**Hand-over after the visit to the robot fighting team**

The team needs a small servo-driven humanoid robot for walking-robot bouts. It plays stored motions called up by radio. They would take two a year, in their team blue.

**What it must do**
- Their motion software has 25 servo channels, and all are to be used.
- Stand on one leg for a kick, and squat until the knees are bent 110°.
- Bow 50°, twist the trunk 40° each way, and raise the arms sideways to 130°.
- Push and strike with hands that grip nothing. Each may carry 50 g at arm's length.
- Stay standing on a floor tilted 10° in any direction.
- Fight for 10 minutes on a charge.

**Limits**
- Under 2 kg, ready to fight.
- At most 420 mm tall over everything, and 250 mm wide with the arms at its sides.
- Each foot within 110 × 70 mm.

**Use**
It works indoors, dry, on a smooth wooden ring, and falls over several times a bout. One switch on the robot must stop all motion, and a fall must not trip it. Between bouts they change the battery in three minutes. A servo or a whole limb must come off at the ringside without soldering.

**What it must fit**
- Their chargers: 6 V nickel-metal hydride packs with XT60 plugs.
- Their radio receiver: 30 × 20 × 9 mm, 40 MHz.

**Cost**
Bought parts and outside work should stay near 4,000 euros a robot.

**Who makes it**
We are a small robotics workshop with an electronics bench, lathes, mills, and resin and filament printers. Firms nearby mould rubber and plastics, cast and forge metal, lay up carbon, cut and fold sheet, grind, plate and anodise. Catalogue suppliers cover drives, bearings, fasteners and cable.

The designer's answer:

**1. What one leg, a squat and a bow ask of the servos**

My first mass estimate is 1.54 kg. Adding up the pieces gives about 1.75 kg, so I use that for the loads.

- One-leg stand, trunk upright: 0.93 kg of trunk and arms at 30 mm from the hip roll axis, and the free leg's 0.42 kg at about 65 mm. That is (0.93 × 0.030 + 0.42 × 0.065) × 9.81 = 0.54 N·m.
- Squat at 110°: each knee carries about 0.69 kg at 76 × sin 55° = 62 mm, so 0.42 N·m.
- Full bow: about 0.62 N·m at the waist, an estimate to be tested.
- Arm straight out: 0.05 × 9.81 × 0.142 = 0.07 N·m for the hand's load, and about 0.09 for the arm.

Servos of this class have no continuous rating, so I allow a third of stall.

**2. Sharing out 25 channels under 2 kg**

Each leg gets six axes, each arm five, the waist two and the neck one. Using the 54 g leg servo everywhere would be simple, but 25 of them weigh 1.35 kg. The chosen mix weighs 0.97 kg. The difference would lift the robot to about 2.13 kg, over the limit.

| Axes | Stall, N·m | A third | Need, N·m |
|---|---|---|---|
| Hip roll | 1.09 | 0.36 | 0.54 |
| Knee | 1.09 | 0.36 | 0.42 |
| Waist pitch | 1.09 | 0.36 | 0.62 |
| Shoulder roll | 0.58 | 0.19 | 0.16 |

Hip pitch and both ankle axes use 1.09 N·m servos too. The yaw axes and shoulder pitch have 0.58, elbow and wrist 0.46, arm twist and neck 0.37. Shoulder roll can hold the loaded arm; shoulder pitch has less in hand. The deep squat, the full bow and the upright one-leg stance are for moments only, so in the kick the trunk leans over the standing hip.

**3. Two axes in one small hip**

Roll and pitch should nearly cross, so that swinging the leg doesn't also shift it. They lie 1.5 mm apart, which puts the roll servo where the pitch servo would like to be.

A pitch servo beside it would reach 46 mm outward from the roll axis, or 76 mm from the robot's centre. With the hip turned 30°, it would swing into a hanging forearm. So the pitch servo goes down into the thigh and drives the joint 1:1 by a 6 mm wide 3GT belt over 17-tooth pulleys. The ankle repeats this.

On a fresh 6 V pack a stalled servo gives about 1.09 × 6 / 4.8 = 1.36 N·m, and its belt pulls 1.36 / 0.0081 = 168 N. Whether the belt bears that must be checked against its maker's rating before release; if it doesn't, a wider one is needed. One outer wall holds both pulleys 41.8 mm apart, each on a bush in an acetal collar. A ball-bearing roller in a slot sets the tension.

Thigh and shin are each 76 mm between axes. That leaves about 3 mm between the hip and knee servos in the thigh.

**4. Sheet for a run of two**

Moulds and dies can't pay for themselves at two robots a year, and milling every bracket from solid would spend the cost aim on machine time. The frame is therefore laser-cut, folded aluminium 5052-H32, anodised blue or dark. It is mostly 1 mm thick, and folded channels leave 0.2 mm on each side for the scatter of the bends.

The roll yokes are 1.5 mm. Their web twists under the same 1.36 N·m. An 18 mm wide web then sees 3 × 1360 / (18 × 1.5²) = 101 MPa, against roughly 110 MPa shear yield. At 1 mm it would see 227 MPa and stay bent. Where a notch for the pulley narrows the web to 14.2 mm, it alone would see 128 MPa, so a backing plate is screwed to it; the plate's share must still be worked out. One yoke design serves both hips and both ankles.

**5. Joints held from one side**

Hip yaw, waist yaw and shoulder pitch have no room for a second bearing. A disc on the horn runs on a greased acetal ring, which takes the push of a tilting load. The servo's own bearings take the pull. At hips and waist the disc is 21 mm across, which gives a 2.4 mm wide land. A picked shim takes up the scatter in height.

The arm twist runs on a smaller ring in the same way. The belted joints turn on a bush at each side, and the other limb joints between a horn and a bush.

**6. A trunk that bows over its own battery**

The waist bracket hangs from the twist disc and holds the bow servo between the pelvis's two ears. Its tail lands on the pelvis at 20° of backward lean, before the battery can touch.

The pack has five 2/3 A cells of 1,500 mAh. At an estimated 6 A, that is 1.5 / 6 = 0.25 h. It sits in a tray in the rear of the chest. With the waist bowed and two clip screws out, it slides down and away.

The main switch is in the backpack's floor, where a fall on back or side doesn't strike it. It controls the MOSFETs that feed the servos. A hinged, vented chest cover opens onto the waist servo and the legs' wires.

**7. Sixteen amplifiers, kept off the joints**

Amplifiers inside the servo cases would save wire. But a 7 mm layer on each leg servo would use up nearly all of the 15 mm between the shins' inner walls, before screw heads. So the motors have separate two-channel amplifiers on nearby walls; only the neck servo has its own.

Every loom, and every servo's lead, ends in a keyed plug, and the 7.5 mm cable holes pass the plugs at the amplifiers. The neck servo has no amplifier box to plug into, and a lead spliced into the right trunk loom would have to be cut and soldered at the ringside. So that loom has a latching socket for it, taped on top of the neck plate behind the head, where fingers reach it from above. Loops of slack at waist, hips, knees and elbows follow the motion. Each of the six looms has its own fuse, behind a 30 A main fuse.

**8. Feet and head**

The sole is 97 × 60.5 mm and 1.5 mm thick. With the centre of mass about 180 mm up, a 10° tilt needs 180 × tan 10° = 32 mm of foot. The heel gives 43 mm and the toe 54 mm.

The head is printed in resin and painted, since it carries only a lamp, a lens and its crown.

**Making**
- Laser cut and fold: brackets, frames, covers and hands. Soles and backing plates stay flat.
- Press in clinch nuts, studs and standoffs before a sheet is fitted.
- Turn: discs, posts and pulley bushes in 6061-T6, rings and collars in acetal, and the other bushes in brass, nickel-plated.
- Turn the pulleys and mill their grooves.
- Print head shell and crown; mill the acrylic lens.
- Buy: servos, amplifiers, belts, battery, plugs, standoffs and screws.

**Assembly and service**
1. Centre the servos; make up the harness on the bench.
2. Build the pelvis round its yaw servos and pick the shims.
3. Build the chest, hang the waist from it, join the pelvis and close it.
4. Build each leg from its inner plates outward: servos, roll blocks, belts, then the outer frame and roller.
5. Fit legs and feet, then battery, backpack and head.
6. Fit the arms, plug in and tie the looms, and trim the zero positions with the robot hanging.

**Check against the brief**
- 25 channels: met.
- Under 2 kg: met on the estimate of 1.75 kg; to be weighed.
- Height: met, 375 mm to the aerial's tip with straight legs.
- Width: met, about 222 mm with the arms 11° out.
- Foot: met, 97 × 60.5 mm.
- Motion: met. Knee 130°, bow 60°, twist 45°, arms 150°.
- One leg, deep squat and full bow: within stall, but not to be held; heating to be tested.
- 50 g at each hand: not shown yet. The worst is shoulder pitch with the arm straight forward, about 0.18 against 0.19 N·m, too close for an estimate: the arm must be weighed, and a stronger servo fitted if it's over.
- Push and strike: the hands' strength in a blow has still to be calculated, and thicker sheet used if it's too low.
- 10° tilt: to be tested; I expect about 13° before it tips. The anodised aluminium soles need a friction of 0.18 not to slide; if the ring gives less, they need rubber.
- 10 minutes: 15 by estimate; to be tested.
- Three-minute battery change and repeated falls: to be tested.
- No soldering at the ringside: met. The limbs and all 25 servos unplug.
- Stop switch: it cuts the power of every servo, but the robot then sags; that no fall trips it is to be tested.
- Receiver and charger plug: met, 30 × 20 × 9 mm under the backpack's roof, and XT60 on the pack.
- Colour: blue; the team must still confirm the shade.
- Cost: not costed; bought parts and outside work must be priced first. Untooled sheet, shared yokes and two-channel amplifiers serve it.

**Trade-offs and open points**
- There are no brakes, so the robot sags when switched off. Whether that counts as stopping all motion is open: the team must be asked, and brakes added if not.
- The thigh meets the pelvis at 88°, so stored motions stop at 85°.
- A leg rolled inward alone meets the other at about 11°, short of its drive's 15°.
- The roll yokes and the waist bracket have little strength in hand on a fresh pack. This stays open: their weakest sections need a sum, and thicker sheet if they fail.
- Joints are greased but not sealed.

design.py (build123d, millimetres) builds the pieces and their assembly, and ends with product, the parts list, where each made piece names the folder of its shop programs. Part 1 of 4:

FILE: design.py
"""Blue competition biped: 25 servo axes in folded, anodised aluminium. Its left is +x and it faces -y."""
import math
from collections import defaultdict, namedtuple
from contextlib import contextmanager
from functools import cache

from build123d import *


# ---------------------------------------------------------------- sheet, screws, pivots
T, THICK = 1, 1.5  # brackets; roll yokes, roll cradles and battery clip
FIT = 0.2  # on each side of what goes into a folded channel, for the scatter of its bends
BEND_R = 1  # one thickness
BO = T + BEND_R  # from a wall's outer face to the start of a bend
M16, M2, M25, M3 = 1.6, 2, 2.5, 3  # threads, drawn at their major diameter
PITCH = {M16: 0.35, M2: 0.4, M25: 0.45, M3: 0.5}
TAP_DRILL = {M2: 1.6}
CLEAR, CLEAR16, CLEAR25, CLEAR3 = 2.2, 1.8, 2.7, 3.2
HEAD = {M16: (2.8, 0.8), M2: (3.5, 0.8), M25: (4.6, 1.8)}  # low pan heads to JCIS 10-70; M2.5 is the horn screw
SUNK_HEAD, SINK_D, SINK_PASS, SOLE_SCREW = 3.8, 4.4, 2.4, 6  # ISO 7046 M2 in an ISO 15065 countersink
CLINCH_D, CLINCH_SHANK, CLINCH_BODY = 3.6, 0.8, (4.1, 1.65)  # miniature self-clinching nut M2
STANDOFF_D, STANDOFFS = 4.2, {"Chest standoff": 10, "Board standoff": 10, "Pelvis standoff": 16, "Arm standoff": 6}  # self-clinching, M2
LID_STANDOFF_D, LID_STANDOFF_L, LID_SCREW = 2.4, 3, 6  # self-clinching, M1.6, under an amplifier's corners
PIVOT_D, PIVOT_PLAY, END_PLAY = 5, 0.06, 0.3  # reamed eye on a nickel-plated brass bush
PIVOT_GAP, ARM_GAP = 3.5, 2  # between a case and the arm that turns beside it
RODS = {"Pivot stud": 10, "Arm stud": 9}  # locked home in a dome nut, with which they go into a servo's idler boss
CRADLE_STUDS = {"Pulley stud": 14, "Cradle stud": 8}  # self-clinching, with flush heads
NUT_AF, NUT_HEX, NUT_H, NUT_THREAD = 4, 1.6, 4, 2.4  # DIN 1587 M2
NUTS = {M16: (3.2, 1.3), M2: (NUT_AF, NUT_HEX), M3: (5.5, 2.4)}
PILLAR_STUD, PILLAR_HOLE = 4, 4.5  # male-female hexagon standoffs M2
TUBE_D = 4  # neck posts


def polar(r, angle, about=(0, 0)):
    return (about[0] + r * math.cos(math.radians(angle)), about[1] + r * math.sin(math.radians(angle)))


def grid(xs, ys):
    return [(x, y) for x in xs for y in ys]


def pair(half, middle=0):
    return (middle - half, middle + half)


# ---------------------------------------------------------------- servos: output along +z from the case top, far end toward -y
Servo = namedtuple("Servo", "length width height nose idler", defaults=[False])  # nose: output axis to the near end
LOW = Servo(36, 18, 26, 9)
ROLL = LOW._replace(idler=True)
MINI = Servo(33, 15, 22, 7.5, idler=True)
LEG = Servo(39, 19, 19.5, 9.5, idler=True)
TWIST = Servo(28, 15, 21.5, 7.5)
MICRO = Servo(28, 13, 24, 6)
CASE_EDGE, POST_IN, POST_HOLE = 1.2, 2.5, 6  # a robot servo is held by the M2 inserts in the corner posts of its case
BOSS_D, BOSS_H, BOSS_HOLE, BOSS_PASS = 5, 1.2, 4.5, 5.4  # the idler boss under the output
SPLINE_D, SPLINE_SUNK, SPLINE_HOLE = 6, 2.5, 5
HORN_D, MICRO_HORN_D, HORN_Z, HORN_T = 16, 12, 3.5, 2.5
HORN_R, INNER_R, MICRO_R = 6, 4.5, 4.3  # the large horn's two hole circles, and the small one's
HORN_HOLES = [polar(HORN_R, a) for a in (45, 135, 225, 315)]
INNER_HOLES, MICRO_HOLES = [[polar(r, a) for a in (0, 180, 90, 270)] for r in (INNER_R, MICRO_R)]
MOTOR_AT, MOTOR_D, MOTOR_L, MOTOR_CAP = 21, 13.5, 10, 2.4
LUG_OUT, LUG_T, LUG_Z = 3.3, 2, 9  # neck servo
LID_L, LID_W, LID_H, LID_WALL, LID_SEAT, LID_EDGE = 36, 18, 7, 1, 6.1, 2
LIDS = {"Amplifier": (LID_W, LID_L), "Small amplifier": (17, 30)}
TRAY_FOOT, TRAY_FLOOR, TRAY_Z, TRAY_SLOT = 1, 1.8, 3, 7  # heights over the wall, and the way of the servos' leads
AMP_T, AMP_Z, AMP_WINDOW = 0.8, 2, (7, 5.6)  # its board, and the window that a servo's plug comes up through
LOOM_PLUG, PLUG_OUT, PLUG_KEY, PLUG_BARB = (6.2, 6, 2.8), 2, 0.8, 0.3  # one socket in each end of the box, loom in and loom on
SERVO_PLUG, SERVO_PLUG_Y, SOCKET_WALL = (6.2, 3.2, 2.8), 5.3, 0.4  # one socket for each channel, under the lid
AMP_FACE, IN_LID = AMP_Z + AMP_T, TRAY_FLOOR + SOCKET_WALL + LOOM_PLUG[2] / 2  # the board's face and a loom's height, over the wall
CABLE_PASS = 7.5  # either plug goes through it
DISC_D, DISC_T, DISC_BORE, HORN_WALL_GAP = 18, 5.5, 7, 1.5
YAW_DISC_D, YAW_DISC_T = 21, 5  # at hips and waist, where the disc bears the robot's weight off centre
HORN_PASS, TWIST_PASS = HORN_D + HORN_WALL_GAP, MICRO_HORN_D + HORN_WALL_GAP
SHIM_T, RING_PLAY = 0.3, 0.03  # each ring's shim is picked from 0.1 to 0.5, so that its joint turns freely with 0.05 of end play at most
RING_D, RING_T, RING_SPIGOT = YAW_DISC_D, HORN_Z - T - SHIM_T - RING_PLAY, 1  # ring and shim fill the gap between wall and disc
SHIMS = {"Thrust shim": (HORN_PASS, RING_D), "Arm shim": (TWIST_PASS, DISC_D)}
HUB_D, HORN_SCREW_PASS = 18, 4.8
DISC_FACE, YAW_FACE = HORN_Z + DISC_T, HORN_Z + YAW_DISC_T  # from the case top
YOKE_PLATE, YOKE_PLATE_T, FOOT_PLATE_T, PLATE_BORE = (13, 24), 1.5, 3, 6  # they back the yokes' webs

# ---------------------------------------------------------------- pose
SPLAY, CROUCH, ARM_OUT, ELBOW_BEND = 3.4, 6, 10.8, 28

# ---------------------------------------------------------------- legs: x outward from the roll axis
LINK_L = 76  # thigh and shin
LEAN = 13  # of a link's front wall against the link
YAW_X, YOKE_OFFSET, PITCH_DROP = 28, 2, 1.5
YOKE_W, YOKE_H, YOKE_IN = 18, 18, LOW.height / 2 + HORN_Z
YOKE_NOTCH = (5.2, 6)  # for the pulley at full roll
CRADLE_IN, CRADLE_EYE, CRADLE_ROOT, CRADLE_GAP = LOW.width / 2 + 0.1, 7.5, (-14, 4.2), 1
CRADLE_X = CRADLE_IN + THICK
DOWEL_D, DOWEL_L, DOWEL_R = 2.5, 6, 4.4  # ISO 2338, and its distance from the pitch axis
DOWEL_SEAT, DOWEL_HOLE = 2.48, 2.52  # reamed: tight in the cradle, sliding in the pulley
DOWEL_FLOAT = 0.1  # each way along the pulley's radius, in the second dowel's slot
SOLE_T = 1.5
SOLE = [(-19, -54, 6), (23, -54, 6), (32, -46, 2), (32, -26, 1), (27.5, -26, 3), (23, -19.5, 5), (23, 8, 5), (26, 14, 3), (32, 14, 1), (32, 43, 3),
        (0, 43, 6), (-19, 25, 6), (-28.5, 17, 2), (-28.5, 9, 1), (-24, 9, 1), (-24, -30, 1), (-28.5, -30, 1), (-28.5, -47, 2)]
SOLE_SCREWS = grid(pair(HORN_R * math.sqrt(0.5), -YOKE_OFFSET), pair(HORN_R * math.sqrt(0.5)))
BELT_PITCH, BELT_TEETH, BELT_W, BELT_BACK, BELT_PLD = 3, 45, 6, 0.9, 0.38
TOOTH_H, TOOTH_R, TOOTH_PLAY, TIP_R = 1.14, 0.85, 0.02, 0.25  # 3GT
PULLEY_TEETH, PULLEY_BORE, FLANGE_D, FLANGE_T, PULLEY_HOLE = 17, 4, 17.6, 0.6, 2.1
PITCH_R = PULLEY_TEETH * BELT_PITCH / (2 * math.pi)
PULLEY_D = 2 * (PITCH_R - BELT_PLD)
ROLLER, ROLLER_RING, ROLLER_FOOT = (4, 13, 5), 6.9, (8, 2)  # ball bearing 624 on the belt's back
BELT_KINK, ROLLER_SLOT, ROLLER_EAR = 7.5, (10.5, 15), (4, 34)  # it sets the tension: slot across the belt, ear along the wall
KINK, KINK_R = math.radians(BELT_KINK), PITCH_R + BELT_BACK + ROLLER[1] / 2
BELT_C = ((BELT_TEETH - PULLEY_TEETH) * BELT_PITCH + 2 * KINK_R * (math.tan(KINK) - KINK)) / (1 + 1 / math.cos(KINK))
ROLLER_OFF = KINK_R / math.cos(KINK) - BELT_C / 2 * math.tan(KINK)
BELT_ANGLE = 15  # of the belt against the front wall
LEG_IN = -LOW.width / 2 - PIVOT_GAP  # the pitch servos lie from here ...
LEG_OUT = LEG_IN + LEG.height  # ... to here
LEG_MIDDLE = (LEG_IN + LEG_OUT) / 2
BELT_X = CRADLE_X + 0.2 + BELT_W / 2
PULLEY_FACE = BELT_X + BELT_W / 2 + 0.2 + FLANGE_T
OUTER_X = 19  # inner face of the outer walls
SHIN_IN = LEG_IN - DISC_FACE
STRUT_R, STRUT_PAD_T, STRUT_AT = 3, 3, [(12, -9.3), (18, 6)]  # the shin's struts, along its servo and aside
COLLAR_D, COLLAR_IN, COLLAR_FLANGE, BUSH_SPIGOT = 7, 0.3, (9, 0.5), 6
ARM_X = LEG_OUT + STRUT_PAD_T
EYE_R = 6.5
MOTOR_PASS = 14.2

THIGH_DRIVE = polar(BELT_C, BELT_ANGLE - 90)  # (y, z) from the hip pitch axis
THIGH_KNEE = polar(LINK_L, LEAN - 90)
KNEE_TURN = 155  # the way of the knee servo's far end
THIGH_FRONT = THIGH_DRIVE[0] - (LEG.length - LEG.nose) - 3.2  # inner face of the front wall; tabs and nuts lie behind it
THIGH_TOP, THIGH_CREST, THIGH_FOOT, THIGH_BACK = -30, -50.5, -52, 5.5
WING_X, WING_TOP, GUARD_X = 14, -6, 8
GUARD_ANGLE, GUARD_L, GUARD_SCREW, GUARD_TAB = 15, 18, 13, (3.5, 6.3)
THIGH_SCREW_X, THIGH_SCREW_Z = 6.7, 6.5
THIGH_WINDOW, GUARD_WINDOW = (8.4, 12.5), (8, 10.5)
WING_WINDOW = [(9.5, -34.5, 0.5), (14.5, -33.5, 0.5), (14.5, -40, 0.5), (9.5, -44, 0.5)]
THIGH_LID, THIGH_INNER_LID, KNEE_LID = (-5.9, -32.5), (9, -23.5), 11
KNEE_SHELF, KNEE_RIM, KNEE_LEAD = LEG.width / 2 + 0.4, 0.7, (-12.5, -54.5)

SHIN_DRIVE = polar(BELT_C, 90 - BELT_ANGLE)  # (y, z) from the ankle pitch axis
SHIN_KNEE = polar(LINK_L, 90 - LEAN)
ANKLE_TURN = 150  # the way of the ankle servo's far end
SHIN_FRONT, SHIN_LOW, SHIN_ARCH, SHIN_NOTCH, SHIN_CREST, SHIN_BACK = -20, 8.5, 29, 49.5, 58.5, 7
SHIN_LEGS = (-15, 11)
BROW_ANGLE, BROW_L = 55, 17
BROW_BAY, BROW_WINDOW, BELT_WINDOW = (7.5, 2.6, 14), (10.5, 14.5, 2.6, 10.5), (8.5, 11.5, 44, 53)
SHIN_PLATE, SHIN_PLATE_AT, SHIN_WINDOW = (25.5, 26), (-5.7, 42.5), (15, 11)
SHIN_SCREWS = grid(pair(10.2), pair(10))
SHIN_LID, SHIN_LEAD, SHIN_LOOM, SHIN_THROAT = (-6.4, 40), (-6.4, 35), (-10, 14), 9
POST_L, POST_D, POST_FLANGE = -SHIN_IN - CRADLE_X - (ARM_GAP - BOSS_H), 13, 1.5

# ---------------------------------------------------------------- pelvis: z from the underside of its plate
PITCH_SPAN = 2 * LINK_L * math.cos(math.radians(CROUCH))
HIP_Z = SOLE_T + YOKE_H + (PITCH_SPAN + 2 * PITCH_DROP) * math.cos(math.radians(SPLAY))
PELVIS_Z = HIP_Z + YOKE_H + YAW_FACE - T
TORSO_Y, WAIST_Z = -18.5, 17  # the waist pitch axis
PELVIS_HALF, PELVIS_FRONT, BRIDGE_HALF, BRIDGE_Y, BRIDGE_H = 39, -10.5, 16.5, -2, 5.5
PELVIS_BACK, PELVIS_RIB, RAM_PASS = 33, 9.5, 5  # the ram for the front standoffs passes the rib
BOX_X, BOX_FRONT, BOX_Z = YAW_X + LOW.width / 2, -27.5, (2, 26.5)
BOX_WINDOWS = {1: [(25.8, 20.5, 0.6), (34.5, 20.5, 0.6), (34.5, 16, 4), (29.5, 8, 0.6), (25.8, 8, 0.6)],
               -1: [(21, 20.5, 0.6), (34.5, 20.5, 0.6), (34.5, 15, 4), (30, 8, 0.6), (21, 8, 0.6)]}
BOX_LID, BOX_LEAD_Y = (6.5, 13.3), -12.8  # the slot for the leads runs forward to there
BOX_ROOF, BOX_REAR_SCREW = (6.5, 5), (33.3, 6.3)  # the roof's strips along side and front
WAIST_STACK = 13  # half of servo and spacers, and of the guard
WAIST_WALL = WAIST_STACK + FIT  # inner faces of the waist bracket
EAR_X = {1: WAIST_STACK + DISC_FACE, -1: WAIST_WALL + T + ARM_GAP}  # horn side and idler side
BOX_SCREWS_Z, BOX_TAB = (5, 23), 4  # each screw has its standoff on a tab
YAW_TOP, YAW_STRAP = T + LOW.height, 8  # the yaw servo's upper face, and the length that a strap covers

# ---------------------------------------------------------------- waist: from the waist pitch axis
WAIST_H, WAIST_HALF = 34, 9.5
WAIST_BACK, WAIST_TAIL = 20, (18.5, 3)  # leaning back so far, the bracket's tail lands on the pelvis's bridge
WAIST_GUARD_Y, WAIST_GUARD_Z, WAIST_GUARD_SCREW = -17, (-5.5, 24), (-12.6, 19.5)
LADDER, LADDER_SLOT = (7, 2.3, 9), (9.5, 1.1)  # slots, pitch, middle

# ---------------------------------------------------------------- torso: from the middle of the shoulder pitch axis
SHOULDER_Z = PELVIS_Z + WAIST_Z + WAIST_H + YAW_FACE + LOW.length - LOW.nose
FLOOR_Z = LOW.nose - LOW.length
CHEST_X, CHEST_IN, CHEST_Z, CHEST_BACK = 44, 15, (-30.5, 7.5), 37  # depth
CHEST_EAR, CHEST_NOSE, CHEST_TAB = 10.8, -10, (35.5, -25.5, 1.5)  # the ram for the amplifier's standoffs passes the tab
CHEST_LID, CHEST_LEAD_X, CHEEK_Z = (33, -12), 24, (-27, -11)
FRONT_Y, FRONT_HALF = -LOW.width / 2 - STANDOFFS["Chest standoff"], 22.8
FRONT_SCREWS = grid(pair(19), (-29.5, 9.8))
PACK_SCREWS = grid(pair(39.5), (-22, -2))
COVER_HALF, COVER_Y, COVER_Z, COVER_SCREWS = 21.2, -31, (-23.2, 6.5), grid(pair(6.5), [-15.8])
VENT, VENT_AT, VENT_SLOTS = (16.5, 1.3), (-9.6, -5.2), (6, 2.3)
HINGE_L, HINGE_D, HINGE_KNUCKLE, HINGE_GAP, HINGE_OPEN = 19, 2, 9.4, 1.2, 134  # cover and sill each end HINGE_GAP from its axis
HINGE_PIN, HINGE_LEAF, HINGE_RIM = 1, 0.5, 2.2
HINGE_AT, SILL_SCREWS, SILL_NOTCH = (COVER_Y - T / 2, COVER_Z[0] - HINGE_GAP), grid(pair(9.8), [-27.5]), 14.6
MAGNET, CATCH_AT, CATCH_L = (5, 2), (15, 1), 10  # it keeps the cover shut
FLOOR_BACK, RIB_X, RIB_WINDOW, RIB_NOTCH = 11, CHEST_X - LOW.height, (8, 17, -11.5), (4, 2)  # the sleeve passes the notch
RIB_SCREWS = grid(pair(12), pair(6.5))
NECK_Y, NECK_PLATE_Z, NECK_HALF, NECK_FRONT = -4, 13.5, 15, -16.5
NECK_POSTS, NECK_SCREWS = RIB_SCREWS[1::2], grid(pair(11), [7])
NECK_SOCKET_AT, NECK_SOCKET_L = (11, 17), 8  # its mouth, on the neck plate's right; the neck servo's plug goes in from the front
PACK_HALF, PACK_Y, PACK_Z, PACK_DEPTH = 46.5, CHEST_BACK + T, (-30, 28.5), 35  # depth
PACK_BACK = PACK_Y + PACK_DEPTH
PACK_HOLES, PACK_HOLE, PACK_WINDOW = grid(pair(35.2), [20.3]), 8.4, (42, 10.4, 15.1)  # the trunk's and legs' plugs pass the window
PACK_WINDOW_R, PACK_LIGHTS = 2, {(23, 7): grid(pair(13.5), [0.5]), (9, 15): grid(pair(30.5), [-18])}
PACK_SLOT, PACK_SLOTS = (7.5, 4.5), grid(pair(26.7), [12.5])
PACK_LID_SCREWS, LOOM_PASS = grid([PACK_BACK - 5.5], (-22, 20)), (PACK_Y + 20, 1, 18, 11)
EDGING_T, EDGING_LIP = 0.5, 0.8
BOARD, BOARD_Y = (71, 52, 1.6), PACK_Y + STANDOFFS["Board standoff"]
BOARD_FACE = BOARD_Y + BOARD[2]
BOARD_HOLES = grid(pair(31.5), (-6, 6))
VOLTS, RATED_VOLTS, FUSE_AMPS, LOGIC_FUSE = 6, 4.8, 30, 0.5  # the servos are rated at the loaded pack's voltage
LOOM_FUSES = {"left leg": 10, "right leg": 10, "left trunk": 7, "right trunk": 4, "left arm": 4, "right arm": 4}
ARM_AXES = ("shoulder pitch", "shoulder roll", "arm twist", "elbow", "wrist")
LEG_AXES = ("hip yaw", "hip roll", "hip pitch", "knee", "ankle pitch", "ankle roll")
PLUGS, PLUG_H = {"leg": (27, 19), "trunk": (21.5, 8.5), "arm": (23, -2)}, 15  # a latching plug for each loom, left and right
SOCKETS = {"battery": (-24, -11.2), "switch": (31.5, -12.5), "receiver": (6, 6), "gyro": (-6, 0), "lamp": (-6.5, 6)}  # from behind
BATTERY_PASS = (18, 10.5)  # for the XT60 plug
SWITCH_AT, SWITCH_CUT = (-20, PACK_BACK - 9.5), (19.2, 13)  # in the backpack's floor, where no fall reaches it
RECEIVER, RECEIVER_AT = (30, 20, 9), (0, PACK_BACK - 11.5)  # under its roof
PACK_VENT, PACK_VENTS = (14, 4), grid([7 * k for k in range(-5, 6)], (-18, -1, 16))
ANTENNA_AT, ANTENNA_L, ANTENNA_D = (37, PACK_Y + 20), 60, 1.6
CELL_ROWS, CELL_D, BATTERY_L = 3, 17, 65  # 2/3 A cells, two to a row
BATTERY_LOW = -43.5
PAD, PAD_SQUEEZE, PAD_Z = (50, 22, 2), 0.5, -15
BATTERY_Y, BATTERY_TOP, BATTERY_PLAY = PACK_Y - PAD[2] + PAD_SQUEEZE - CELL_D / 2, BATTERY_LOW + CELL_ROWS * CELL_D, 0.2
BATTERY_WINDOW, CLIP_HALF, CLIP_SCREWS = (54, 22), 10, grid(pair(6), [PACK_Y + 6])
GYRO, GYRO_Z = (18, 20, 8), -15

# ---------------------------------------------------------------- head: from the neck horn's face
HEAD_HALF, HEAD_Y, HEAD_WALL = 13.4, (-15.5, 11), 1.4
JAW = [(-2.5, 15, 17, 5), (0, 16.5, 20, 5), (4.2, 19.5, 24, 4), (5.8, 2 * HEAD_HALF, HEAD_Y[1] - HEAD_Y[0], 2)]  # z, width, depth, corner
VISOR_TOP, HEAD_FLOOR = 15, 1.5
CROWN = [(0, 2 * HEAD_HALF, HEAD_Y[1] - HEAD_Y[0], 2), (2, 25.5, 24.5, 3), (4.6, 11, 15, 3)]
FINS = [(1, 7.2), (4.4, 5.8)]  # x and height
CROWN_SCREWS, CROWN_SEAT, CROWN_SCREW = grid(pair(4.6), [-9.8]), 3, 8
LENS, LENS_Z, LENS_RIB = (23.4, 7.6, 2), 10.6, (1.2, 0.35)
LED_Y, LED_WALL = -3.5, 1.8

# ---------------------------------------------------------------- arms: x outward
ARM_IN = MINI.height / 2 + HORN_Z  # inner faces of the arm's yokes
ROLL_AT = (17.5, -9.5)  # (x, z) from the shoulder disc's face
SHOULDER_HALF, SHOULDER_EYE, SHOULDER_KNUCKLE, SHOULDER_CHIN = 9.3, 8.6, 11.5, (8.5, -12)
DOUBLER_T, DOUBLER_SCREWS = 2, [(7.3, -0.2), (13.8, -0.2), (7.3, -6.7)]
UPPER_L = MINI.length - MINI.nose + 2 * FIT + TWIST.height
UPPER_WALL, UPPER_LID, UPPER_STRIP = MINI.width / 2 + FIT, (0, -21.3), (-13, -41)
ARM_FACE = MINI.height / 2 + FIT  # inner faces of the channels round the arm's servos
UPPER_PINHOLES, PINHOLE, ARM_SCREW = [(5, -16), (5, -32), (5, -36.5)], 1.5, 5
UPPER_TAB, UPPER_LEADS = (-25.4, -19), (-21.3, -27.8)
CLIP_T, CLIP_W, CLIP_REACH, CLIP_OFF = 0.6, 5, 6.5, 5  # it keeps the arm's loom behind the shoulder yoke
BASE_HALF, BASE_H, BASE_TAB, BASE_FRONT = UPPER_WALL + STANDOFFS["Arm standoff"] + FIT, 7.5, 10.5, -ARM_FACE - T - FIT
BASE_SCREWS, BASE_NOTCH, ELBOW_DISC = grid(pair(6), [4]), (7, 1.6), 21
ELBOW_AT = (-9, -66)  # (y, z) from the shoulder roll axis
ELBOW_WEB, ARM_EYE, IDLER_EYE, ARM_IDLER = UPPER_L + HORN_Z, 8.5, 4.5, MINI.height / 2 + ARM_GAP
FOREARM_L, FOREARM_LID, FOREARM_WALL, FOREARM_TOP = 54, -38.5, 10, -20
HAND_WEB, HAND_Y, HAND_LIP, HAND_TIP, HAND_HALF, HAND_SLOT = 11.5, (0, 7.5), 7.3, 22, 10.5, (15.5, 2.6, 18.3)

# ---------------------------------------------------------------- looms
TRUNK_LOOM_D, LOOM_D, LEG_LOOM_D, ELBOW_LOOM_D = 5.5, 4.5, 4, 3
POWER_D, MOTOR_LEAD_D, LEAD_D, FEED_D, WIRE_D, PULSE_D = 3, 2, 1.5, 1.3, 1.1, 0.8  # power is AWG 14, a feed AWG 22
TIE_T, TIE_W, TIE_HEAD = 1, 2.5, (4.5, 4.7, 3.6)
TIE_BUNDLE, TIE_AT = 10, (26.5, THIGH_LID[0], -11)
SLEEVE_TIE_AT, SLEEVE_TIE_ANGLE = (-18, 4, -49), 190  # the knee's sleeve leaves the thigh forward
KNEE_TIE_AT, KNEE_TIE_ANGLE = (SHIN_IN + LEG_LOOM_D / 2, 10, 62), -45  # it meets the shin backward, along the knee disc's rim

BUSHES = {"Pivot bush": (ARM_GAP + T, 7, 1.3), "Shoulder bush": (PIVOT_GAP - BOSS_H + T, 9, 0.9), "Roll bush": (PIVOT_GAP - BOSS_H + THICK, 7, 0.9),
          "Arm bush": (ARM_GAP - BOSS_H + T, 6.5, 0.8),
          "Pulley bush": (OUTER_X + T - PULLEY_FACE + COLLAR_FLANGE[1], 7, 0.6)}  # from its seat to the far face of its eye, and its flange
PILLARS = {"Belt strut": OUTER_X - LEG_OUT - T, "Shin strut": OUTER_X - ARM_X - T, "Shin spacer": DISC_FACE, "Waist spacer": 2 * WAIST_STACK - LEG.height,
           "Sill spacer": FRONT_Y - T - COVER_Y, "Clip spacer": CLIP_OFF}

X, Y, Z = Vector(1, 0, 0), Vector(0, 1, 0), Vector(0, 0, 1)
STANDING = (Align.CENTER, Align.CENTER, Align.MIN)
HANGING = (Align.CENTER, Align.CENTER, Align.MAX)


# ================================================================ sketch and sheet helpers
def side(x):
    """Sketch plane (y, z) of a wall that lies from x to x + T."""
    return Plane.YZ.offset(x)


def front(y):
    """Sketch plane (x, z) of a wall that lies from y to y - T."""
    return Plane.XZ.offset(-y)


def deck(z):
    return Plane.XY.offset(z)


def outline(*corners, mode=Mode.ADD):
    """A polygon; a corner is (u, v) or (u, v, radius)."""
    face = Face(Wire.make_polygon([c[:2] for c in corners]))
    for c in corners:
        if len(c) > 2 and c[2]:
            face = face.fillet_2d(c[2], [face.vertices().sort_by_distance(c[:2])[0]])
    add(face if face.normal_at().Z > 0 else -face, mode=mode)


def lobes(*rounds):
    """An outline drawn taut, anticlockwise, round circles (u, v, radius) and through points (u, v)."""
    rounds = [(*r, 0)[:3] for r in rounds]
    runs = []
    for a, b in zip(rounds, rounds[1:] + rounds[:1]):
        out = math.degrees(math.atan2(b[1] - a[1], b[0] - a[0]) - math.acos((a[2] - b[2]) / math.dist(a[:2], b[:2])))
        runs.append((polar(a[2], out, a), polar(b[2], out, b), out))
    edges = []
    for centre, before, after in zip(rounds, runs[-1:] + runs[:-1], runs):
        if centre[2]:
            edges.append(Edge.make_three_point_arc(before[1], polar(centre[2], before[2] + (after[2] - before[2]) % 360 / 2, centre), after[0]))
        edges.append(Edge.make_line(after[0], after[1]))
    add(Face(Wire(edges)))


def patch(u0, u1, v0, v1, radii=(0, 0, 0, 0), mode=Mode.ADD):
    """A rectangle with radii at (u0, v0), (u1, v0), (u1, v1) and (u0, v1)."""
    outline(*[(u, v, r) for (u, v), r in zip(((u0, v0), (u1, v0), (u1, v1), (u0, v1)), radii)], mode=mode)


def holes(d, *points):
    with Locations(*points):
        Circle(d / 2, mode=Mode.SUBTRACT)


def window(size, *points, r=0.6):
    with Locations(*points):
        RectangleRounded(size[0], size[1], r, mode=Mode.SUBTRACT)


def slots(size, *points, rotation=0):
    with Locations(*points):
        SlotOverall(size[0], size[1], rotation=rotation, mode=Mode.SUBTRACT)


def slot_between(a, b, width=CABLE_PASS):
    add(SlotCenterPoint(((a[0] + b[0]) / 2, (a[1] + b[1]) / 2), b, width, mode=Mode.PRIVATE), mode=Mode.SUBTRACT)


def bend(start, end, first, second, t=T):
    """The bend between two walls whose outer faces look along first and second; start to end is its centre line."""
    a, b, r = Vector(start), Vector(end), BEND_R * t / T
    strip = Face(Wire.make_polygon([a + first * r, b + first * r, b + first * (r + t), a + first * (r + t)]))
    revolve(strip, Axis(a, first.cross(second)), first.get_angle(second))


def lid_holes(centre=(0, 0), kind="Amplifier", lying=False):
    return grid(*[pair(size / 2 - LID_EDGE, middle) for size, middle in zip(LIDS[kind][::-1 if lying else 1], centre)])


def horn_holes(centre=(0, 0)):
    return [(centre[0] + u, centre[1] + v) for u, v in HORN_HOLES]


def along(origin, angle, ahead, aside=0):
    """The point so far ahead of origin at this angle, and aside to its left."""
    return polar(aside, angle + 90, polar(ahead, angle, origin))


def drill(d, depth, way, *points):
    """Blind holes that start at the points and run along way."""
    with Locations(*[Plane(p, z_dir=way).location for p in points]):
        Cylinder(d / 2, depth, align=STANDING, mode=Mode.SUBTRACT)


def turned(*profile):
    """A half section (radius, z), revolved about z."""
    revolve(Face(Wire.make_polygon([(r, 0, z) for r, z in profile])), Axis.Z)


def other_hand(piece):
    return mirror(piece, Plane.YZ)


# ================================================================ bought: servos
def near_posts(servo):
    """The corner posts beside the output, as (aside, along the case from the output)."""
    return grid(pair(servo.width / 2 - POST_IN), [POST_IN - servo.nose])


def far_posts(servo):
    return grid(pair(servo.width / 2 - POST_IN), [servo.length - servo.nose - POST_IN])


def posts(servo):
    return near_posts(servo) + far_posts(servo)


def hanging(points):
    """These points of a case whose far end looks along the sketch's -v."""
    return [(aside, -ahead) for aside, ahead in points]


def case_threads(servo):
    """The M2 inserts of a case, as (mouth, way in, depth): its four posts from below, and the two that the horn leaves free from above."""
    if servo is MICRO:
        return []
    return ([((x, y, 0), -Z, POST_HOLE) for x, y in hanging(far_posts(servo))] + [((x, y, -servo.height), Z, POST_HOLE) for x, y in hanging(posts(servo))]
            + [((0, 0, -servo.height - BOSS_H), Z, BOSS_HOLE)] * servo.idler)


def lug_holes():
    return [(0, MICRO.nose + LUG_OUT), (0, MICRO.nose - MICRO.length - LUG_OUT)]


@cache
def make_servo_case(servo):
    middle = servo.nose - servo.length / 2
    with BuildPart() as case:
        with Locations((0, middle)):
            Box(servo.width, servo.length, servo.height, align=HANGING)
        chamfer(case.edges(), CASE_EDGE)
        for z in pair(servo.height * 0.27, -servo.height / 2):  # seams of the three case parts
            with BuildSketch(deck(z)):
                with Locations((0, middle)):
                    Rectangle(servo.width + 1, servo.length + 1)
                    Rectangle(servo.width - 0.4, servo.length - 0.4, mode=Mode.SUBTRACT)
            extrude(amount=0.1, both=True, mode=Mode.SUBTRACT)
        if servo is MICRO:
            with BuildSketch(deck(-LUG_Z)):
                with Locations((0, middle)):
                    RectangleRounded(servo.width - 2, servo.length + 2 * (LUG_OUT + CLEAR), 1.5)
                holes(CLEAR, *lug_holes())
            extrude(amount=LUG_T)
        if servo.idler:
            with Locations((0, 0, -servo.height)):
                Cylinder(BOSS_D / 2, BOSS_H, align=HANGING)
        drill(SPLINE_D + PIVOT_PLAY, SPLINE_SUNK, -Z, (0, 0, 0))
        for mouth, way, depth in case_threads(servo):
            drill(M2, depth, way, mouth)
    return case.part


def horn_taps(d):
    return INNER_HOLES + HORN_HOLES if d == HORN_D else MICRO_HOLES


@cache
def make_servo_output(d=HORN_D):
    with BuildPart() as output:  # 25-tooth shaft with its round horn
        with Locations((0, 0, 0.1 - SPLINE_SUNK)):
            Cylinder(SPLINE_D / 2, SPLINE_SUNK + HORN_Z - 0.1, align=STANDING)
        with BuildSketch(deck(HORN_Z)):
            Circle(d / 2)
            holes(M2, *horn_taps(d))
        extrude(amount=-HORN_T)
        drill(M25, SPLINE_HOLE, -Z, (0, 0, HORN_Z))
    return output.part


def make_motor_can():
    with BuildPart() as can:
        with Locations((0, -MOTOR_AT, -LEG.height)):
            Cylinder(MOTOR_D / 2, MOTOR_L, align=HANGING)
    return can.part


def make_motor_cap():
    with BuildPart() as cap:
        with Locations((0, -MOTOR_AT, -LEG.height - MOTOR_L)):
            Cylinder(MOTOR_D / 2, MOTOR_CAP, align=HANGING)
        fillet(cap.edges().sort_by(Axis.Z)[0], MOTOR_CAP - 0.6)
    return cap.part


def amplifier_room(kind, low, high):
    """Hollows a half of the box between its corner posts, and opens both its ends for the sockets."""
    width, length = LIDS[kind]
    with BuildSketch(deck(low)) as room:
        Rectangle(width - 2 * LID_WALL, length - 2 * LID_WALL)
        window((4.4, 4.4), *lid_holes(kind=kind), r=1)
        Rectangle(LOOM_PLUG[0] + 2 * SOCKET_WALL + 0.2, length)
    extrude(room.sketch, high - low, mode=Mode.SUBTRACT)


def make_amplifier_lid(kind):
    with BuildPart() as lid:
        with BuildSketch(deck(TRAY_Z)):
            RectangleRounded(*LIDS[kind], 1.5)
        extrude(amount=LID_H - TRAY_Z)
        chamfer(lid.edges().group_by(Axis.Z)[-1], 0.4)
        amplifier_room(kind, TRAY_Z, LID_H - LID_WALL)
        with Locations(*[(x, y, LID_H) for x, y in lid_holes(kind=kind)]):
            CounterBoreHole(CLEAR16 / 2, HEAD[M16][0] / 2 + 0.1, LID_H - LID_SEAT)
        drill(1.2, 0.2, -Z, (0, 0, LID_H))  # the moulding's gate
    return lid.part


def make_amplifier_tray(kind):
    feet = [(x, y, 0) for x, y in lid_holes(kind=kind)]
    with BuildPart() as tray:
        with BuildSketch(deck(TRAY_FOOT)):  # on its standoffs it stands clear of the wall's screw heads
            RectangleRounded(*LIDS[kind], 1.5)
            window((TRAY_SLOT, LIDS[kind][1] - 2 * LOOM_PLUG[1] - 2), (0, 0), r=2)
        extrude(amount=TRAY_Z - TRAY_FOOT)
        amplifier_room(kind, TRAY_FLOOR, TRAY_Z)
        drill(LID_STANDOFF_D + 0.2, LID_STANDOFF_L - T, Z, *feet)
        drill(CLEAR16, TRAY_Z, Z, *feet)
    return tray.part


def keyed(width, high):
    """A plug's section, standing on v = 0: two corners are cut, so that it goes in one way only."""
    half = [(width / 2, 0), (width / 2, high - PLUG_KEY), (width / 2 - PLUG_KEY, high)]
    outline(*half, *[(-u, v) for u, v in reversed(half)])


@cache
def make_loom_plug():  # it goes in along -y; the middle of its mouth's plane is the origin
    width, length, high = LOOM_PLUG
    with BuildPart() as plug:
        with BuildSketch(front(PLUG_OUT)):
            with Locations((0, -high / 2)):
                keyed(width, high)
        extrude(amount=length)
        with BuildSketch(side(0)):  # the latch's barb
            outline((-3, high / 2), (-1.5, high / 2), (-1.5, high / 2 + PLUG_BARB))
        extrude(amount=1, both=True)
    return plug.part


@cache
def make_servo_plug():
    width, length, high = SERVO_PLUG
    with BuildPart() as plug:
        with BuildSketch():
            with Locations((0, -length / 2)):
                keyed(width, length)
        extrude(amount=high)
    return plug.part


def make_neck_socket():  # on the loom's end; the middle of its mouth's plane is the origin
    width, _, high = LOOM_PLUG
    with BuildPart() as socket:
        Box(width + 2 * SOCKET_WALL, NECK_SOCKET_L, high + 2 * SOCKET_WALL, align=(Align.CENTER, Align.MAX, Align.CENTER))
        add(make_loom_plug(), mode=Mode.SUBTRACT)
    return socket.part


def make_amplifier_board(kind):
    (width, length), wall = LIDS[kind], 2 * SOCKET_WALL
    with BuildPart() as board:
        with BuildSketch(deck(AMP_Z)):
            Rectangle(width - 2 * LID_WALL, length - 2 * LOOM_PLUG[1] + 3)
            window(AMP_WINDOW, (0, 0), r=1)
        extrude(amount=AMP_T)
        with Locations(*[(x, 0, AMP_FACE) for x in pair(5.6)]):  # controller and bridge
            Box(3, 7, 1.5, align=STANDING)
        for turn in (Rot(0, 0, 0), Rot(0, 0, 180)):
            with Locations(turn * Pos(0, SERVO_PLUG_Y, AMP_FACE)):
                Box(SERVO_PLUG[0] + wall, SERVO_PLUG[1] + wall, 0.8, align=STANDING)
                add(make_servo_plug(), mode=Mode.SUBTRACT)
            with Locations(turn * Pos(0, length / 2, IN_LID)):
                Box(LOOM_PLUG[0] + wall, LOOM_PLUG[1] - 1, LOOM_PLUG[2] + wall, align=(Align.CENTER, Align.MAX, Align.CENTER))
                add(make_loom_plug(), mode=Mode.SUBTRACT)
    return board.part


# ================================================================ bought: fasteners, belts, electrics
def make_screw(d, length):
    across, high = HEAD[d]
    with BuildPart() as screw:
        turned((0, -length), (0.4 * d, -length), (d / 2, 0.1 * d - length), (d / 2, 0), (across / 2, 0), (across / 2, high / 2), (0.38 * across, high),
               (0, high))
        with BuildSketch(deck(high)):  # cross recess
            Rectangle(0.55 * across, 0.13 * across)
            Rectangle(0.13 * across, 0.55 * across)
        extrude(amount=-0.7 * high, mode=Mode.SUBTRACT)
    return screw.part


def make_sole_screw():
    with BuildPart() as screw:
        turned((0, -SOLE_SCREW), (0.4 * M2, -SOLE_SCREW), (M2 / 2, 0.1 * M2 - SOLE_SCREW), (M2 / 2, (M2 - SINK_D) / 2), (SUNK_HEAD / 2, (SUNK_HEAD - SINK_D) / 2),
               (SUNK_HEAD / 2, 0), (0, 0))
        with BuildSketch():  # cross recess
            Rectangle(0.5 * SUNK_HEAD, 0.12 * SUNK_HEAD)
            Rectangle(0.12 * SUNK_HEAD, 0.5 * SUNK_HEAD)
        extrude(amount=-0.7, mode=Mode.SUBTRACT)
    return screw.part


def make_clinch_nut():
    r, high = CLINCH_BODY[0] / 2, CLINCH_BODY[1]
    return round_part([(M2 / 2, -CLINCH_SHANK), (CLINCH_D / 2, -CLINCH_SHANK), (CLINCH_D / 2, 0), (r, 0), (r, high), (M2 / 2, high)])


def make_standoff(length, d=STANDOFF_D, bore=M2):  # its head lies flush in the sheet and isn't drawn
    return make_shim(bore, d, length)


def make_shim(bore, d, length=SHIM_T):
    return round_part([(bore / 2, 0), (d / 2, 0), (d / 2, length), (bore / 2, length)])


def make_magnet():
    return round_part(ring_profile(0, *MAGNET))


def hinge_leaf(knuckles, reach, screws, d):
    """About the x axis: the knuckles (from, to) and a leaf behind them, which reaches along z past its screws."""
    way, half = math.copysign(1, reach), max(HINGE_L / 2, screws[1][0] + HINGE_RIM)
    with BuildPart() as leaf:
        with BuildSketch(front(HINGE_D / 2)):
            patch(-half, half, way * HINGE_GAP, reach, (0, 0, 1, 1))
            for span in knuckles:
                patch(*span, 0, way * HINGE_GAP)
            holes(d, *[(x, z - HINGE_AT[1]) for x, z in screws])
        extrude(amount=HINGE_LEAF)
        for start, end in knuckles:
            with Locations(side(start)):
                Cylinder(HINGE_D / 2, end - start, align=STANDING)
    return leaf.part


def make_sill_leaf():
    inner = HINGE_KNUCKLE / 2 + 0.15
    with BuildPart() as leaf:
        add(hinge_leaf([(-HINGE_L / 2, -inner), (inner, HINGE_L / 2)], SILL_SCREWS[0][1] - HINGE_AT[1] - HINGE_RIM, SILL_SCREWS, CLEAR16))
        Cylinder(HINGE_PIN / 2, HINGE_L, rotation=(0, 90, 0))
    return leaf.part


def make_cover_leaf():
    with BuildPart() as leaf:
        add(hinge_leaf([pair(HINGE_KNUCKLE / 2)], COVER_SCREWS[0][1] - HINGE_AT[1] + HINGE_RIM, COVER_SCREWS, CLEAR))
        Cylinder((HINGE_PIN + PIVOT_PLAY) / 2, HINGE_L, rotation=(0, 90, 0), mode=Mode.SUBTRACT)
    return leaf.part


def make_roller_inner_ring():
    return round_part(ring_profile(ROLLER[0], ROLLER_RING, ROLLER[2], 0.1))


def make_roller_outer_ring():
    return round_part(ring_profile(ROLLER_RING + 0.1, *ROLLER[1:]))


def make_stud(name):
    with BuildPart() as stud:
        Cylinder(M2 / 2, RODS[name], align=HANGING)
        chamfer(stud.edges().sort_by(Axis.Z)[0], 0.24)
    return stud.part


def make_cradle_stud(name):  # its head lies flush in the sheet and isn't drawn
    with BuildPart() as stud:
        Cylinder(M2 / 2, CRADLE_STUDS[name], align=STANDING)
        chamfer(stud.edges().sort_by(Axis.Z)[-1], 0.24)
    return stud.part


def make_dowel():
    with BuildPart() as dowel:
        Cylinder(DOWEL_D / 2, DOWEL_L, align=STANDING)
        chamfer(dowel.edges().filter_by(GeomType.CIRCLE), 0.25)
    return dowel.part


def make_dome_nut():
    with BuildPart() as nut:
        with BuildSketch():
            RegularPolygon(NUT_AF / 2, 6, major_radius=False)
        extrude(amount=NUT_HEX)
        Cylinder(0.475 * NUT_AF, NUT_H, align=STANDING)
        fillet(nut.edges().sort_by(Axis.Z)[-1], 0.44 * NUT_AF)
        drill(M2, NUT_THREAD, Z, (0, 0, 0))
    return nut.part


def make_pillar(name):
    with BuildPart() as pillar:
        with BuildSketch():
            RegularPolygon(NUT_AF / 2, 6, major_radius=False)
        extrude(amount=PILLARS[name])
        Cylinder(M2 / 2, PILLAR_STUD, align=HANGING)
        chamfer(pillar.edges().sort_by(Axis.Z)[0], 0.24)
        drill(M2, PILLAR_HOLE, -Z, (0, 0, PILLARS[name]))
    return pillar.part


def belt_line(out=0):
    """The edges so far outside the pitch line: from the joint pulley at the origin, round the servo pulley along +y, and back past the roller."""
    r, top = PITCH_R + out, (0, BELT_C)
    kink = [polar(KINK_R - r, a, (-ROLLER_OFF, BELT_C / 2)) for a in (BELT_KINK, 0, -BELT_KINK)]
    over, under = [polar(r, a, top) for a in (0, 90, 180 + BELT_KINK)], [polar(r, a) for a in (180 - BELT_KINK, 270, 0)]
    return [edge for before, arc in ((under, over), (over, kink), (kink, under))
            for edge in (Edge.make_line(before[2], arc[0]), Edge.make_three_point_arc(*arc))]


def make_belt():
    teeth, s = [], PITCH_R * math.radians(90 + CROUCH + LEAN - BELT_ANGLE) % BELT_PITCH  # they lie in the joint pulley's grooves
    for edge in belt_line():
        while s < edge.length:
            teeth.append(Plane(edge @ (s / edge.length), x_dir=edge % (s / edge.length), z_dir=Z).location)
            s += BELT_PITCH
        s -= edge.length
    with BuildPart() as belt:
        with BuildSketch():
            add(Face(Wire(belt_line(BELT_BACK))))
            add(Face(Wire(belt_line(TOOTH_PLAY - BELT_PLD))), mode=Mode.SUBTRACT)
            with Locations(*teeth):  # the radii at their roots aren't drawn
                with Locations((0, BELT_PLD + TOOTH_H - TOOTH_R)):
                    Circle(TOOTH_R)
        extrude(amount=BELT_W / 2, both=True)
    return belt.part


def make_loom_edging():
    length, width = LOOM_PASS[2:]
    with BuildPart() as edging:
        with BuildSketch():
            SlotOverall(length + 2 * EDGING_LIP, width + 2 * EDGING_LIP, rotation=90)
            slots((length - 2 * EDGING_T, width - 2 * EDGING_T), (0, 0), rotation=90)
        extrude(amount=T / 2 + EDGING_T, both=True)
        with BuildSketch():  # the groove for the wall
            Rectangle(2 * width, 2 * length)
            slots((length, width), (0, 0), rotation=90)
        extrude(amount=T / 2, both=True, mode=Mode.SUBTRACT)
    return edging.part


def make_window_edging():  # round one end of the backpack's window, beside the neck plate
    width, height, _ = PACK_WINDOW
    with BuildPart() as edging:
        with BuildSketch():
            patch(NECK_HALF + 0.5, width / 2 + EDGING_LIP, *pair(height / 2 + EDGING_LIP), (0, *[PACK_WINDOW_R + EDGING_LIP] * 2, 0))
            window((width - 2 * EDGING_T, height - 2 * EDGING_T), (0, 0), r=PACK_WINDOW_R - EDGING_T)
        extrude(amount=T / 2 + EDGING_T, both=True)
        with BuildSketch():  # the groove for the wall
            Rectangle(2 * width, 2 * height)
            window(PACK_WINDOW, (0, 0), r=PACK_WINDOW_R)
        extrude(amount=T / 2, both=True, mode=Mode.SUBTRACT)
    return edging.part


def make_waist_edging():  # on the waist bracket's front edge, where the legs' wires sweep by
    with BuildPart() as edging:
        for out, mode in ((EDGING_T, Mode.ADD), (0, Mode.SUBTRACT)):  # the strip, then its groove
            with BuildSketch(front(EDGING_LIP - WAIST_HALF)):
                patch(*pair(WAIST_WALL + T + out), 0, WAIST_H + out, (0, 0, BO + out, BO + out))
                patch(*pair(WAIST_WALL - out), 0, WAIST_H - T - out, (0, 0, BEND_R - out, BEND_R - out), Mode.SUBTRACT)
                patch(*pair(2 * WAIST_WALL), 0, WAIST_H - BO, mode=Mode.SUBTRACT)
            extrude(amount=EDGING_LIP + out, mode=mode)
        drill(YAW_DISC_D + 2 * FIT, EDGING_T, Z, (0, 0, WAIST_H))  # its upper lip is trimmed round the disc
    return edging.part

def make_loom_clip():  # from its screw's seat
    r = LOOM_D / 2 + CLIP_T
    with BuildPart() as clip:
        with BuildSketch(Plane.XZ):
            patch(-CLIP_W / 2, CLIP_REACH, 0, 2 * CLIP_T)
            with Locations((CLIP_REACH, r)):
                Circle(r)
            holes(LOOM_D, (CLIP_REACH, r))
        extrude(amount=CLIP_W / 2, both=True)
        drill(CLEAR, 2 * CLIP_T, Z, (0, 0, 0))
    return clip.part


def make_battery():
    with BuildPart() as battery:  # five cells and their cut-out in one sleeve
        with BuildSketch(Plane.YZ):
            SlotOverall(CELL_ROWS * CELL_D, CELL_D, rotation=90)
        extrude(amount=BATTERY_L / 2, both=True)
        chamfer(battery.faces().filter_by(Axis.X).edges(), 0.6)
    return battery.part


def make_module(size):  # receiver, gyro, foam pad
    with BuildPart() as module:
        with BuildSketch():
            RectangleRounded(size[0], size[1], 1.5)
        extrude(amount=size[2])
    return module.part


def make_switch():  # SWITCH rocker
    with BuildPart() as switch:
        Box(21, 15, 2, align=STANDING)
        Box(19, 12.7, 11, align=HANGING)
        with Locations((-3.5, 0, -11), (3.5, 0, -11)):
            Box(0.8, 4.8, 6.1, align=HANGING)
        with BuildSketch(Plane.XZ):
            outline((-7.8, 2), (8.3, 2), (8.3, 5.1), (0, 3.4), (-8.3, 3))
        extrude(amount=5, both=True)
    return switch.part


def make_led():  # LED 5
    with BuildPart() as led:
        Cylinder(2.5, 8.6, align=STANDING)
        fillet(led.edges().sort_by(Axis.Z)[-1], 2.4)
        Cylinder(2.9, 1, align=STANDING)
        with Locations((-1.27, 0), (1.27, 0)):
            Box(0.5, 0.5, 4, align=HANGING)
    return led.part


def make_antenna():
    with BuildPart() as antenna:  # whip on an insulating M3 foot
        turned((0, -5), (M3 / 2, -5), (M3 / 2, 0), (2.4, 0), (2.4, 0.6), (ANTENNA_D / 2, 1.6), (ANTENNA_D / 2, ANTENNA_L), (0, ANTENNA_L))
        fillet(antenna.edges().sort_by(Axis.Z)[-1], 0.45 * ANTENNA_D)
    return antenna.part


def make_nut(d):  # ISO 4032
    across_flats, high = NUTS[d]
    with BuildPart() as nut:
        with BuildSketch():
            RegularPolygon(across_flats / 2, 6, major_radius=False)
            holes(d, (0, 0))
        extrude(amount=high)
    return nut.part


def make_cable_tie(bundle):
    with BuildPart() as tie:
        with BuildSketch():
            Circle(bundle / 2 + TIE_T)
            holes(bundle, (0, 0))
        extrude(amount=TIE_W / 2, both=True)
        with Locations((0, bundle / 2 + TIE_HEAD[0] / 2)):
            Box(TIE_HEAD[2], TIE_HEAD[0], TIE_HEAD[1])
    return tie.part


def make_knee_tie():
    """Round the sleeve and through two slots of the shin's wall."""
    r = LEG_LOOM_D / 2
    with BuildPart() as tie:
        with BuildSketch():
            patch(-r - TIE_T, r + TIE_T, -r - TIE_T, r + T + TIE_T, (2.9, 2.9, 1, 1))
            patch(-r, r, -r, r + T, (1.9, 1.9, 0, 0), Mode.SUBTRACT)
        extrude(amount=TIE_W / 2, both=True)
        with Locations((0, r + T + TIE_HEAD[2] / 2)):
            Box(TIE_HEAD[0], TIE_HEAD[2], TIE_HEAD[1])
    return tie.part


# ================================================================ turned and milled
def round_part(profile, *drilled):
    """A turned piece; drilled: (diameter, points) of holes right through."""
    with BuildPart() as part:
        turned(*profile)
        for d, points in drilled:
            with Locations(*points):
                Hole(d / 2)
    return part.part


def ring_profile(bore, d, length, edge=0.2):
    return [(bore / 2, 0), (d / 2 - edge, 0), (d / 2, edge), (d / 2, length - edge), (d / 2 - edge, length), (bore / 2, length)]


def bush_profile(name):
    span, flange, lip = BUSHES[name]
    spigot = BUSH_SPIGOT * (name == "Pulley bush")  # it carries the belt's pull out of the pulley's bore
    bore, r, barrel = (CLEAR25 if spigot else CLEAR) / 2, (PIVOT_D - PIVOT_PLAY) / 2, spigot + span + END_PLAY
    tip = (PULLEY_BORE - PIVOT_PLAY / 2) / 2 if spigot else r
    return [(bore, 0), (tip - 0.2, 0), (tip, 0.2), *[(tip, spigot), (r, spigot)] * bool(spigot), (r, barrel), (flange / 2, barrel), (flange / 2, barrel + lip),
            (bore, barrel + lip)]


def pulley_profile(length):
    bore, neck = PULLEY_BORE / 2, length - FLANGE_T
    return [(bore, 0), (PULLEY_D / 2, 0), (PULLEY_D / 2, neck), (FLANGE_D / 2, neck), (FLANGE_D / 2, length), (bore, length)]


def flanged_profile(bore, d, length, flange, lip):
    return [(bore / 2, 0), (d / 2 - 0.15, 0), (d / 2, 0.15), (d / 2, length), (flange / 2, length), (flange / 2, length + lip), (bore / 2, length + lip)]


POST_PROFILE = [(M2 / 2, 0), (POST_D / 2, 0), (POST_D / 2, POST_FLANGE), (PIVOT_D / 2 - 0.1, POST_FLANGE), (PIVOT_D / 2 - 0.1, POST_L), (M2 / 2, POST_L)]
DISC_PROFILE = ring_profile(DISC_BORE, DISC_D, DISC_T, 0.1)
YAW_DISC_PROFILE = ring_profile(DISC_BORE, YAW_DISC_D, YAW_DISC_T, 0.1)
RING_PROFILE = flanged_profile(HORN_D + PIVOT_PLAY, HORN_PASS - 0.1, RING_SPIGOT, RING_D, RING_T)
ARM_RING_PROFILE = flanged_profile(MICRO_HORN_D + PIVOT_PLAY, TWIST_PASS - 0.1, RING_SPIGOT, DISC_D, RING_T)
COLLAR_PROFILE = flanged_profile(PIVOT_D + 0.03, COLLAR_D + 0.05, COLLAR_IN + T, *COLLAR_FLANGE)  # pressing it in closes the bore to 4.98
ROLLER_SEAT, JOURNAL_R = OUTER_X - BELT_X - ROLLER[2] / 2, (ROLLER[0] - 0.02) / 2  # for bearing 624
ROLLER_POST_PROFILE = [(M2 / 2, 0), (ROLLER_FOOT[0] / 2, 0), (ROLLER_FOOT[0] / 2, ROLLER_FOOT[1]), (ROLLER_RING / 2 - 0.2, ROLLER_FOOT[1]),
                       (ROLLER_RING / 2 - 0.2, ROLLER_SEAT), (JOURNAL_R, ROLLER_SEAT), (JOURNAL_R, ROLLER_SEAT + ROLLER[2]), (M2 / 2, ROLLER_SEAT + ROLLER[2])]
SERVO_PULLEY_L, JOINT_PULLEY_L = PULLEY_FACE - LEG_OUT - HORN_Z, PULLEY_FACE - CRADLE_X
GROOVE_R, GROOVE_AT = TOOTH_R + TOOTH_PLAY, PULLEY_D / 2 - TOOTH_H + TOOTH_R
DOWELS = [(DOWEL_R, 0), (-DOWEL_R, 0)]
NECK_POST_L, NECK_POST_TAP, NECK_POST_PILOT = NECK_PLATE_Z - FLOOR_Z, 5, 6.5


@cache
def make_joint_disc():
    return round_part(DISC_PROFILE, (CLEAR, HORN_HOLES))


def make_yaw_disc():
    return round_part(YAW_DISC_PROFILE, (CLEAR, HORN_HOLES))


def make_thrust_ring():  # the greased plain bearing of a one-sided joint: the horn runs in its bore, the disc on its face
    return round_part(RING_PROFILE)


def make_arm_ring():
    return round_part(ARM_RING_PROFILE)


def make_pivot_collar():  # lines an eye of the outer wall, in which a pulley's bush runs
    return round_part(COLLAR_PROFILE)


def make_roller_post():
    return round_part(ROLLER_POST_PROFILE)


def make_pivot_bush():
    return round_part(bush_profile("Pivot bush"))


def make_shoulder_bush():
    return round_part(bush_profile("Shoulder bush"))


def make_roll_bush():  # behind the roll servos of hip and ankle
    return round_part(bush_profile("Roll bush"))


def make_arm_bush():
    return round_part(bush_profile("Arm bush"))


def make_pulley_bush():
    return round_part(bush_profile("Pulley bush"))


def make_ankle_post():  # a pin spanner draws it onto the cradle's stud
    return round_part(POST_PROFILE, (CLEAR, DOWELS))


def make_neck_post():
    with BuildPart() as post:
        turned(*ring_profile(0, TUBE_D, NECK_POST_L))
        for mouth, way in (((0, 0, 0), Z), ((0, 0, NECK_POST_L), -Z)):
            drill(TAP_DRILL[M2], NECK_POST_PILOT, way, mouth)
            drill(M2, NECK_POST_TAP, way, mouth)
    return post.part


@cache
def pulley_teeth():
    with BuildSketch() as teeth:  # 3GT, 17 teeth
        Circle(PULLEY_D / 2)
        with PolarLocations(GROOVE_AT, PULLEY_TEETH, start_angle=90):
            Circle(GROOVE_R, mode=Mode.SUBTRACT)
        fillet([v for v in teeth.vertices() if Vector(v).length > PULLEY_D / 2 - 0.001], TIP_R)
    return teeth.sketch


def pulley(length, d, points):
    with BuildPart() as wheel:
        extrude(pulley_teeth(), length - FLANGE_T)
        with Locations((0, 0, length)):
            Cylinder(FLANGE_D / 2, FLANGE_T, align=HANGING)
        drill(PULLEY_BORE, length, Z, (0, 0, 0))
        drill(d, length, Z, *[(x, y, 0) for x, y in points])
    return wheel.part


def make_servo_pulley():
    return pulley(SERVO_PULLEY_L, PULLEY_HOLE, INNER_HOLES)


def make_joint_pulley():
    """One dowel locates it. The other drives on the flanks of a slot, which takes up the scatter of their distance."""
    with BuildPart() as wheel:
        add(pulley(JOINT_PULLEY_L, DOWEL_HOLE, DOWELS[:1]))
        with BuildSketch():
            with Locations(DOWELS[1]):
                SlotCenterToCenter(2 * DOWEL_FLOAT, DOWEL_HOLE)
        extrude(amount=JOINT_PULLEY_L, mode=Mode.SUBTRACT)
    return wheel.part


# ================================================================ legs
def make_roll_yoke():
    """Hip and ankle: the roll axis is y; both arms take either the horn or the bush. The web carries the roll servo's whole torque."""
    half, web, edge = YOKE_W / 2, YOKE_H - THICK, YOKE_IN - THICK
    with BuildPart() as yoke:
        with BuildSketch(deck(web)):
            patch(-half, half, -edge, edge)
            patch(YOKE_NOTCH[0], half, *pair(YOKE_NOTCH[1]), (3, 0, 0, 3), Mode.SUBTRACT)
            holes(CLEAR, *SOLE_SCREWS)
        extrude(amount=THICK)
        with BuildSketch(front(-YOKE_IN), front(YOKE_IN + THICK)):
            lobes((0, 0, half), (half, web - THICK), (-half, web - THICK))
            holes(PIVOT_D, (0, 0))
            holes(CLEAR, *HORN_HOLES)
        extrude(amount=THICK)
        for s in (1, -1):
            bend((-half, s * edge, web - THICK), (half, s * edge, web - THICK), Z, s * Y, THICK)
    return yoke.part


@cache
def make_roll_cradle_left():
    """From the pitch axis. One half of each hand lies under a roll servo, on two of its posts, and carries a stud of the pitch axis.
    Each is a plain angle, so that a straight ram reaches the stud's head."""
    (low, high), back, fold = CRADLE_ROOT, LOW.height / 2, CRADLE_IN - THICK
    screws = [(x, z + PITCH_DROP) for x, z in hanging(posts(LOW))[1::2]]
    top, bottom = screws[0][1] + 2.6, screws[1][1] - 2.6
    with BuildPart() as cradle:
        with BuildSketch(front(back + THICK)):
            outline((CRADLE_IN, bottom, 2), (CRADLE_IN, low - 3), (fold, low - THICK), (fold, high + THICK), (CRADLE_IN, high + THICK, 1), (CRADLE_IN, top, 2),
                    (CRADLE_GAP / 2, top, 4), (CRADLE_GAP / 2, low - 3, 4), (screws[1][0] - 2.6, bottom, 2))
            holes(CLEAR, *screws)
            holes(BOSS_PASS, (0, PITCH_DROP))
        extrude(amount=THICK)
        with BuildSketch(side(CRADLE_IN)):
            lobes((0, 0, CRADLE_EYE), (back - THICK, low), (back - THICK, high))
            holes(M2, (0, 0))
            holes(DOWEL_SEAT, *DOWELS)
        extrude(amount=THICK)
        bend((fold, back - THICK, low), (fold, back - THICK, high), Y, X, THICK)
    return cradle.part


def make_roll_cradle_right():
    return other_hand(make_roll_cradle_left())


def make_hub_plate():
    with BuildPart() as plate:
        with BuildSketch():
            Circle(HUB_D / 2)
            holes(HORN_SCREW_PASS, (0, 0))
            with PolarLocations(HORN_R, 8):
                Circle(CLEAR / 2, mode=Mode.SUBTRACT)
        extrude(amount=T)
    return plate.part


def backing_plate(thickness, d):
    with BuildPart() as plate:
        with BuildSketch():
            RectangleRounded(*YOKE_PLATE, 1.5)
            holes(d, *HORN_HOLES)
            holes(PLATE_BORE, (0, 0))
        extrude(amount=thickness)
    return plate.part


def make_yoke_plate():
    return backing_plate(YOKE_PLATE_T, CLEAR)


def make_foot_plate():
    return backing_plate(FOOT_PLATE_T, M2)
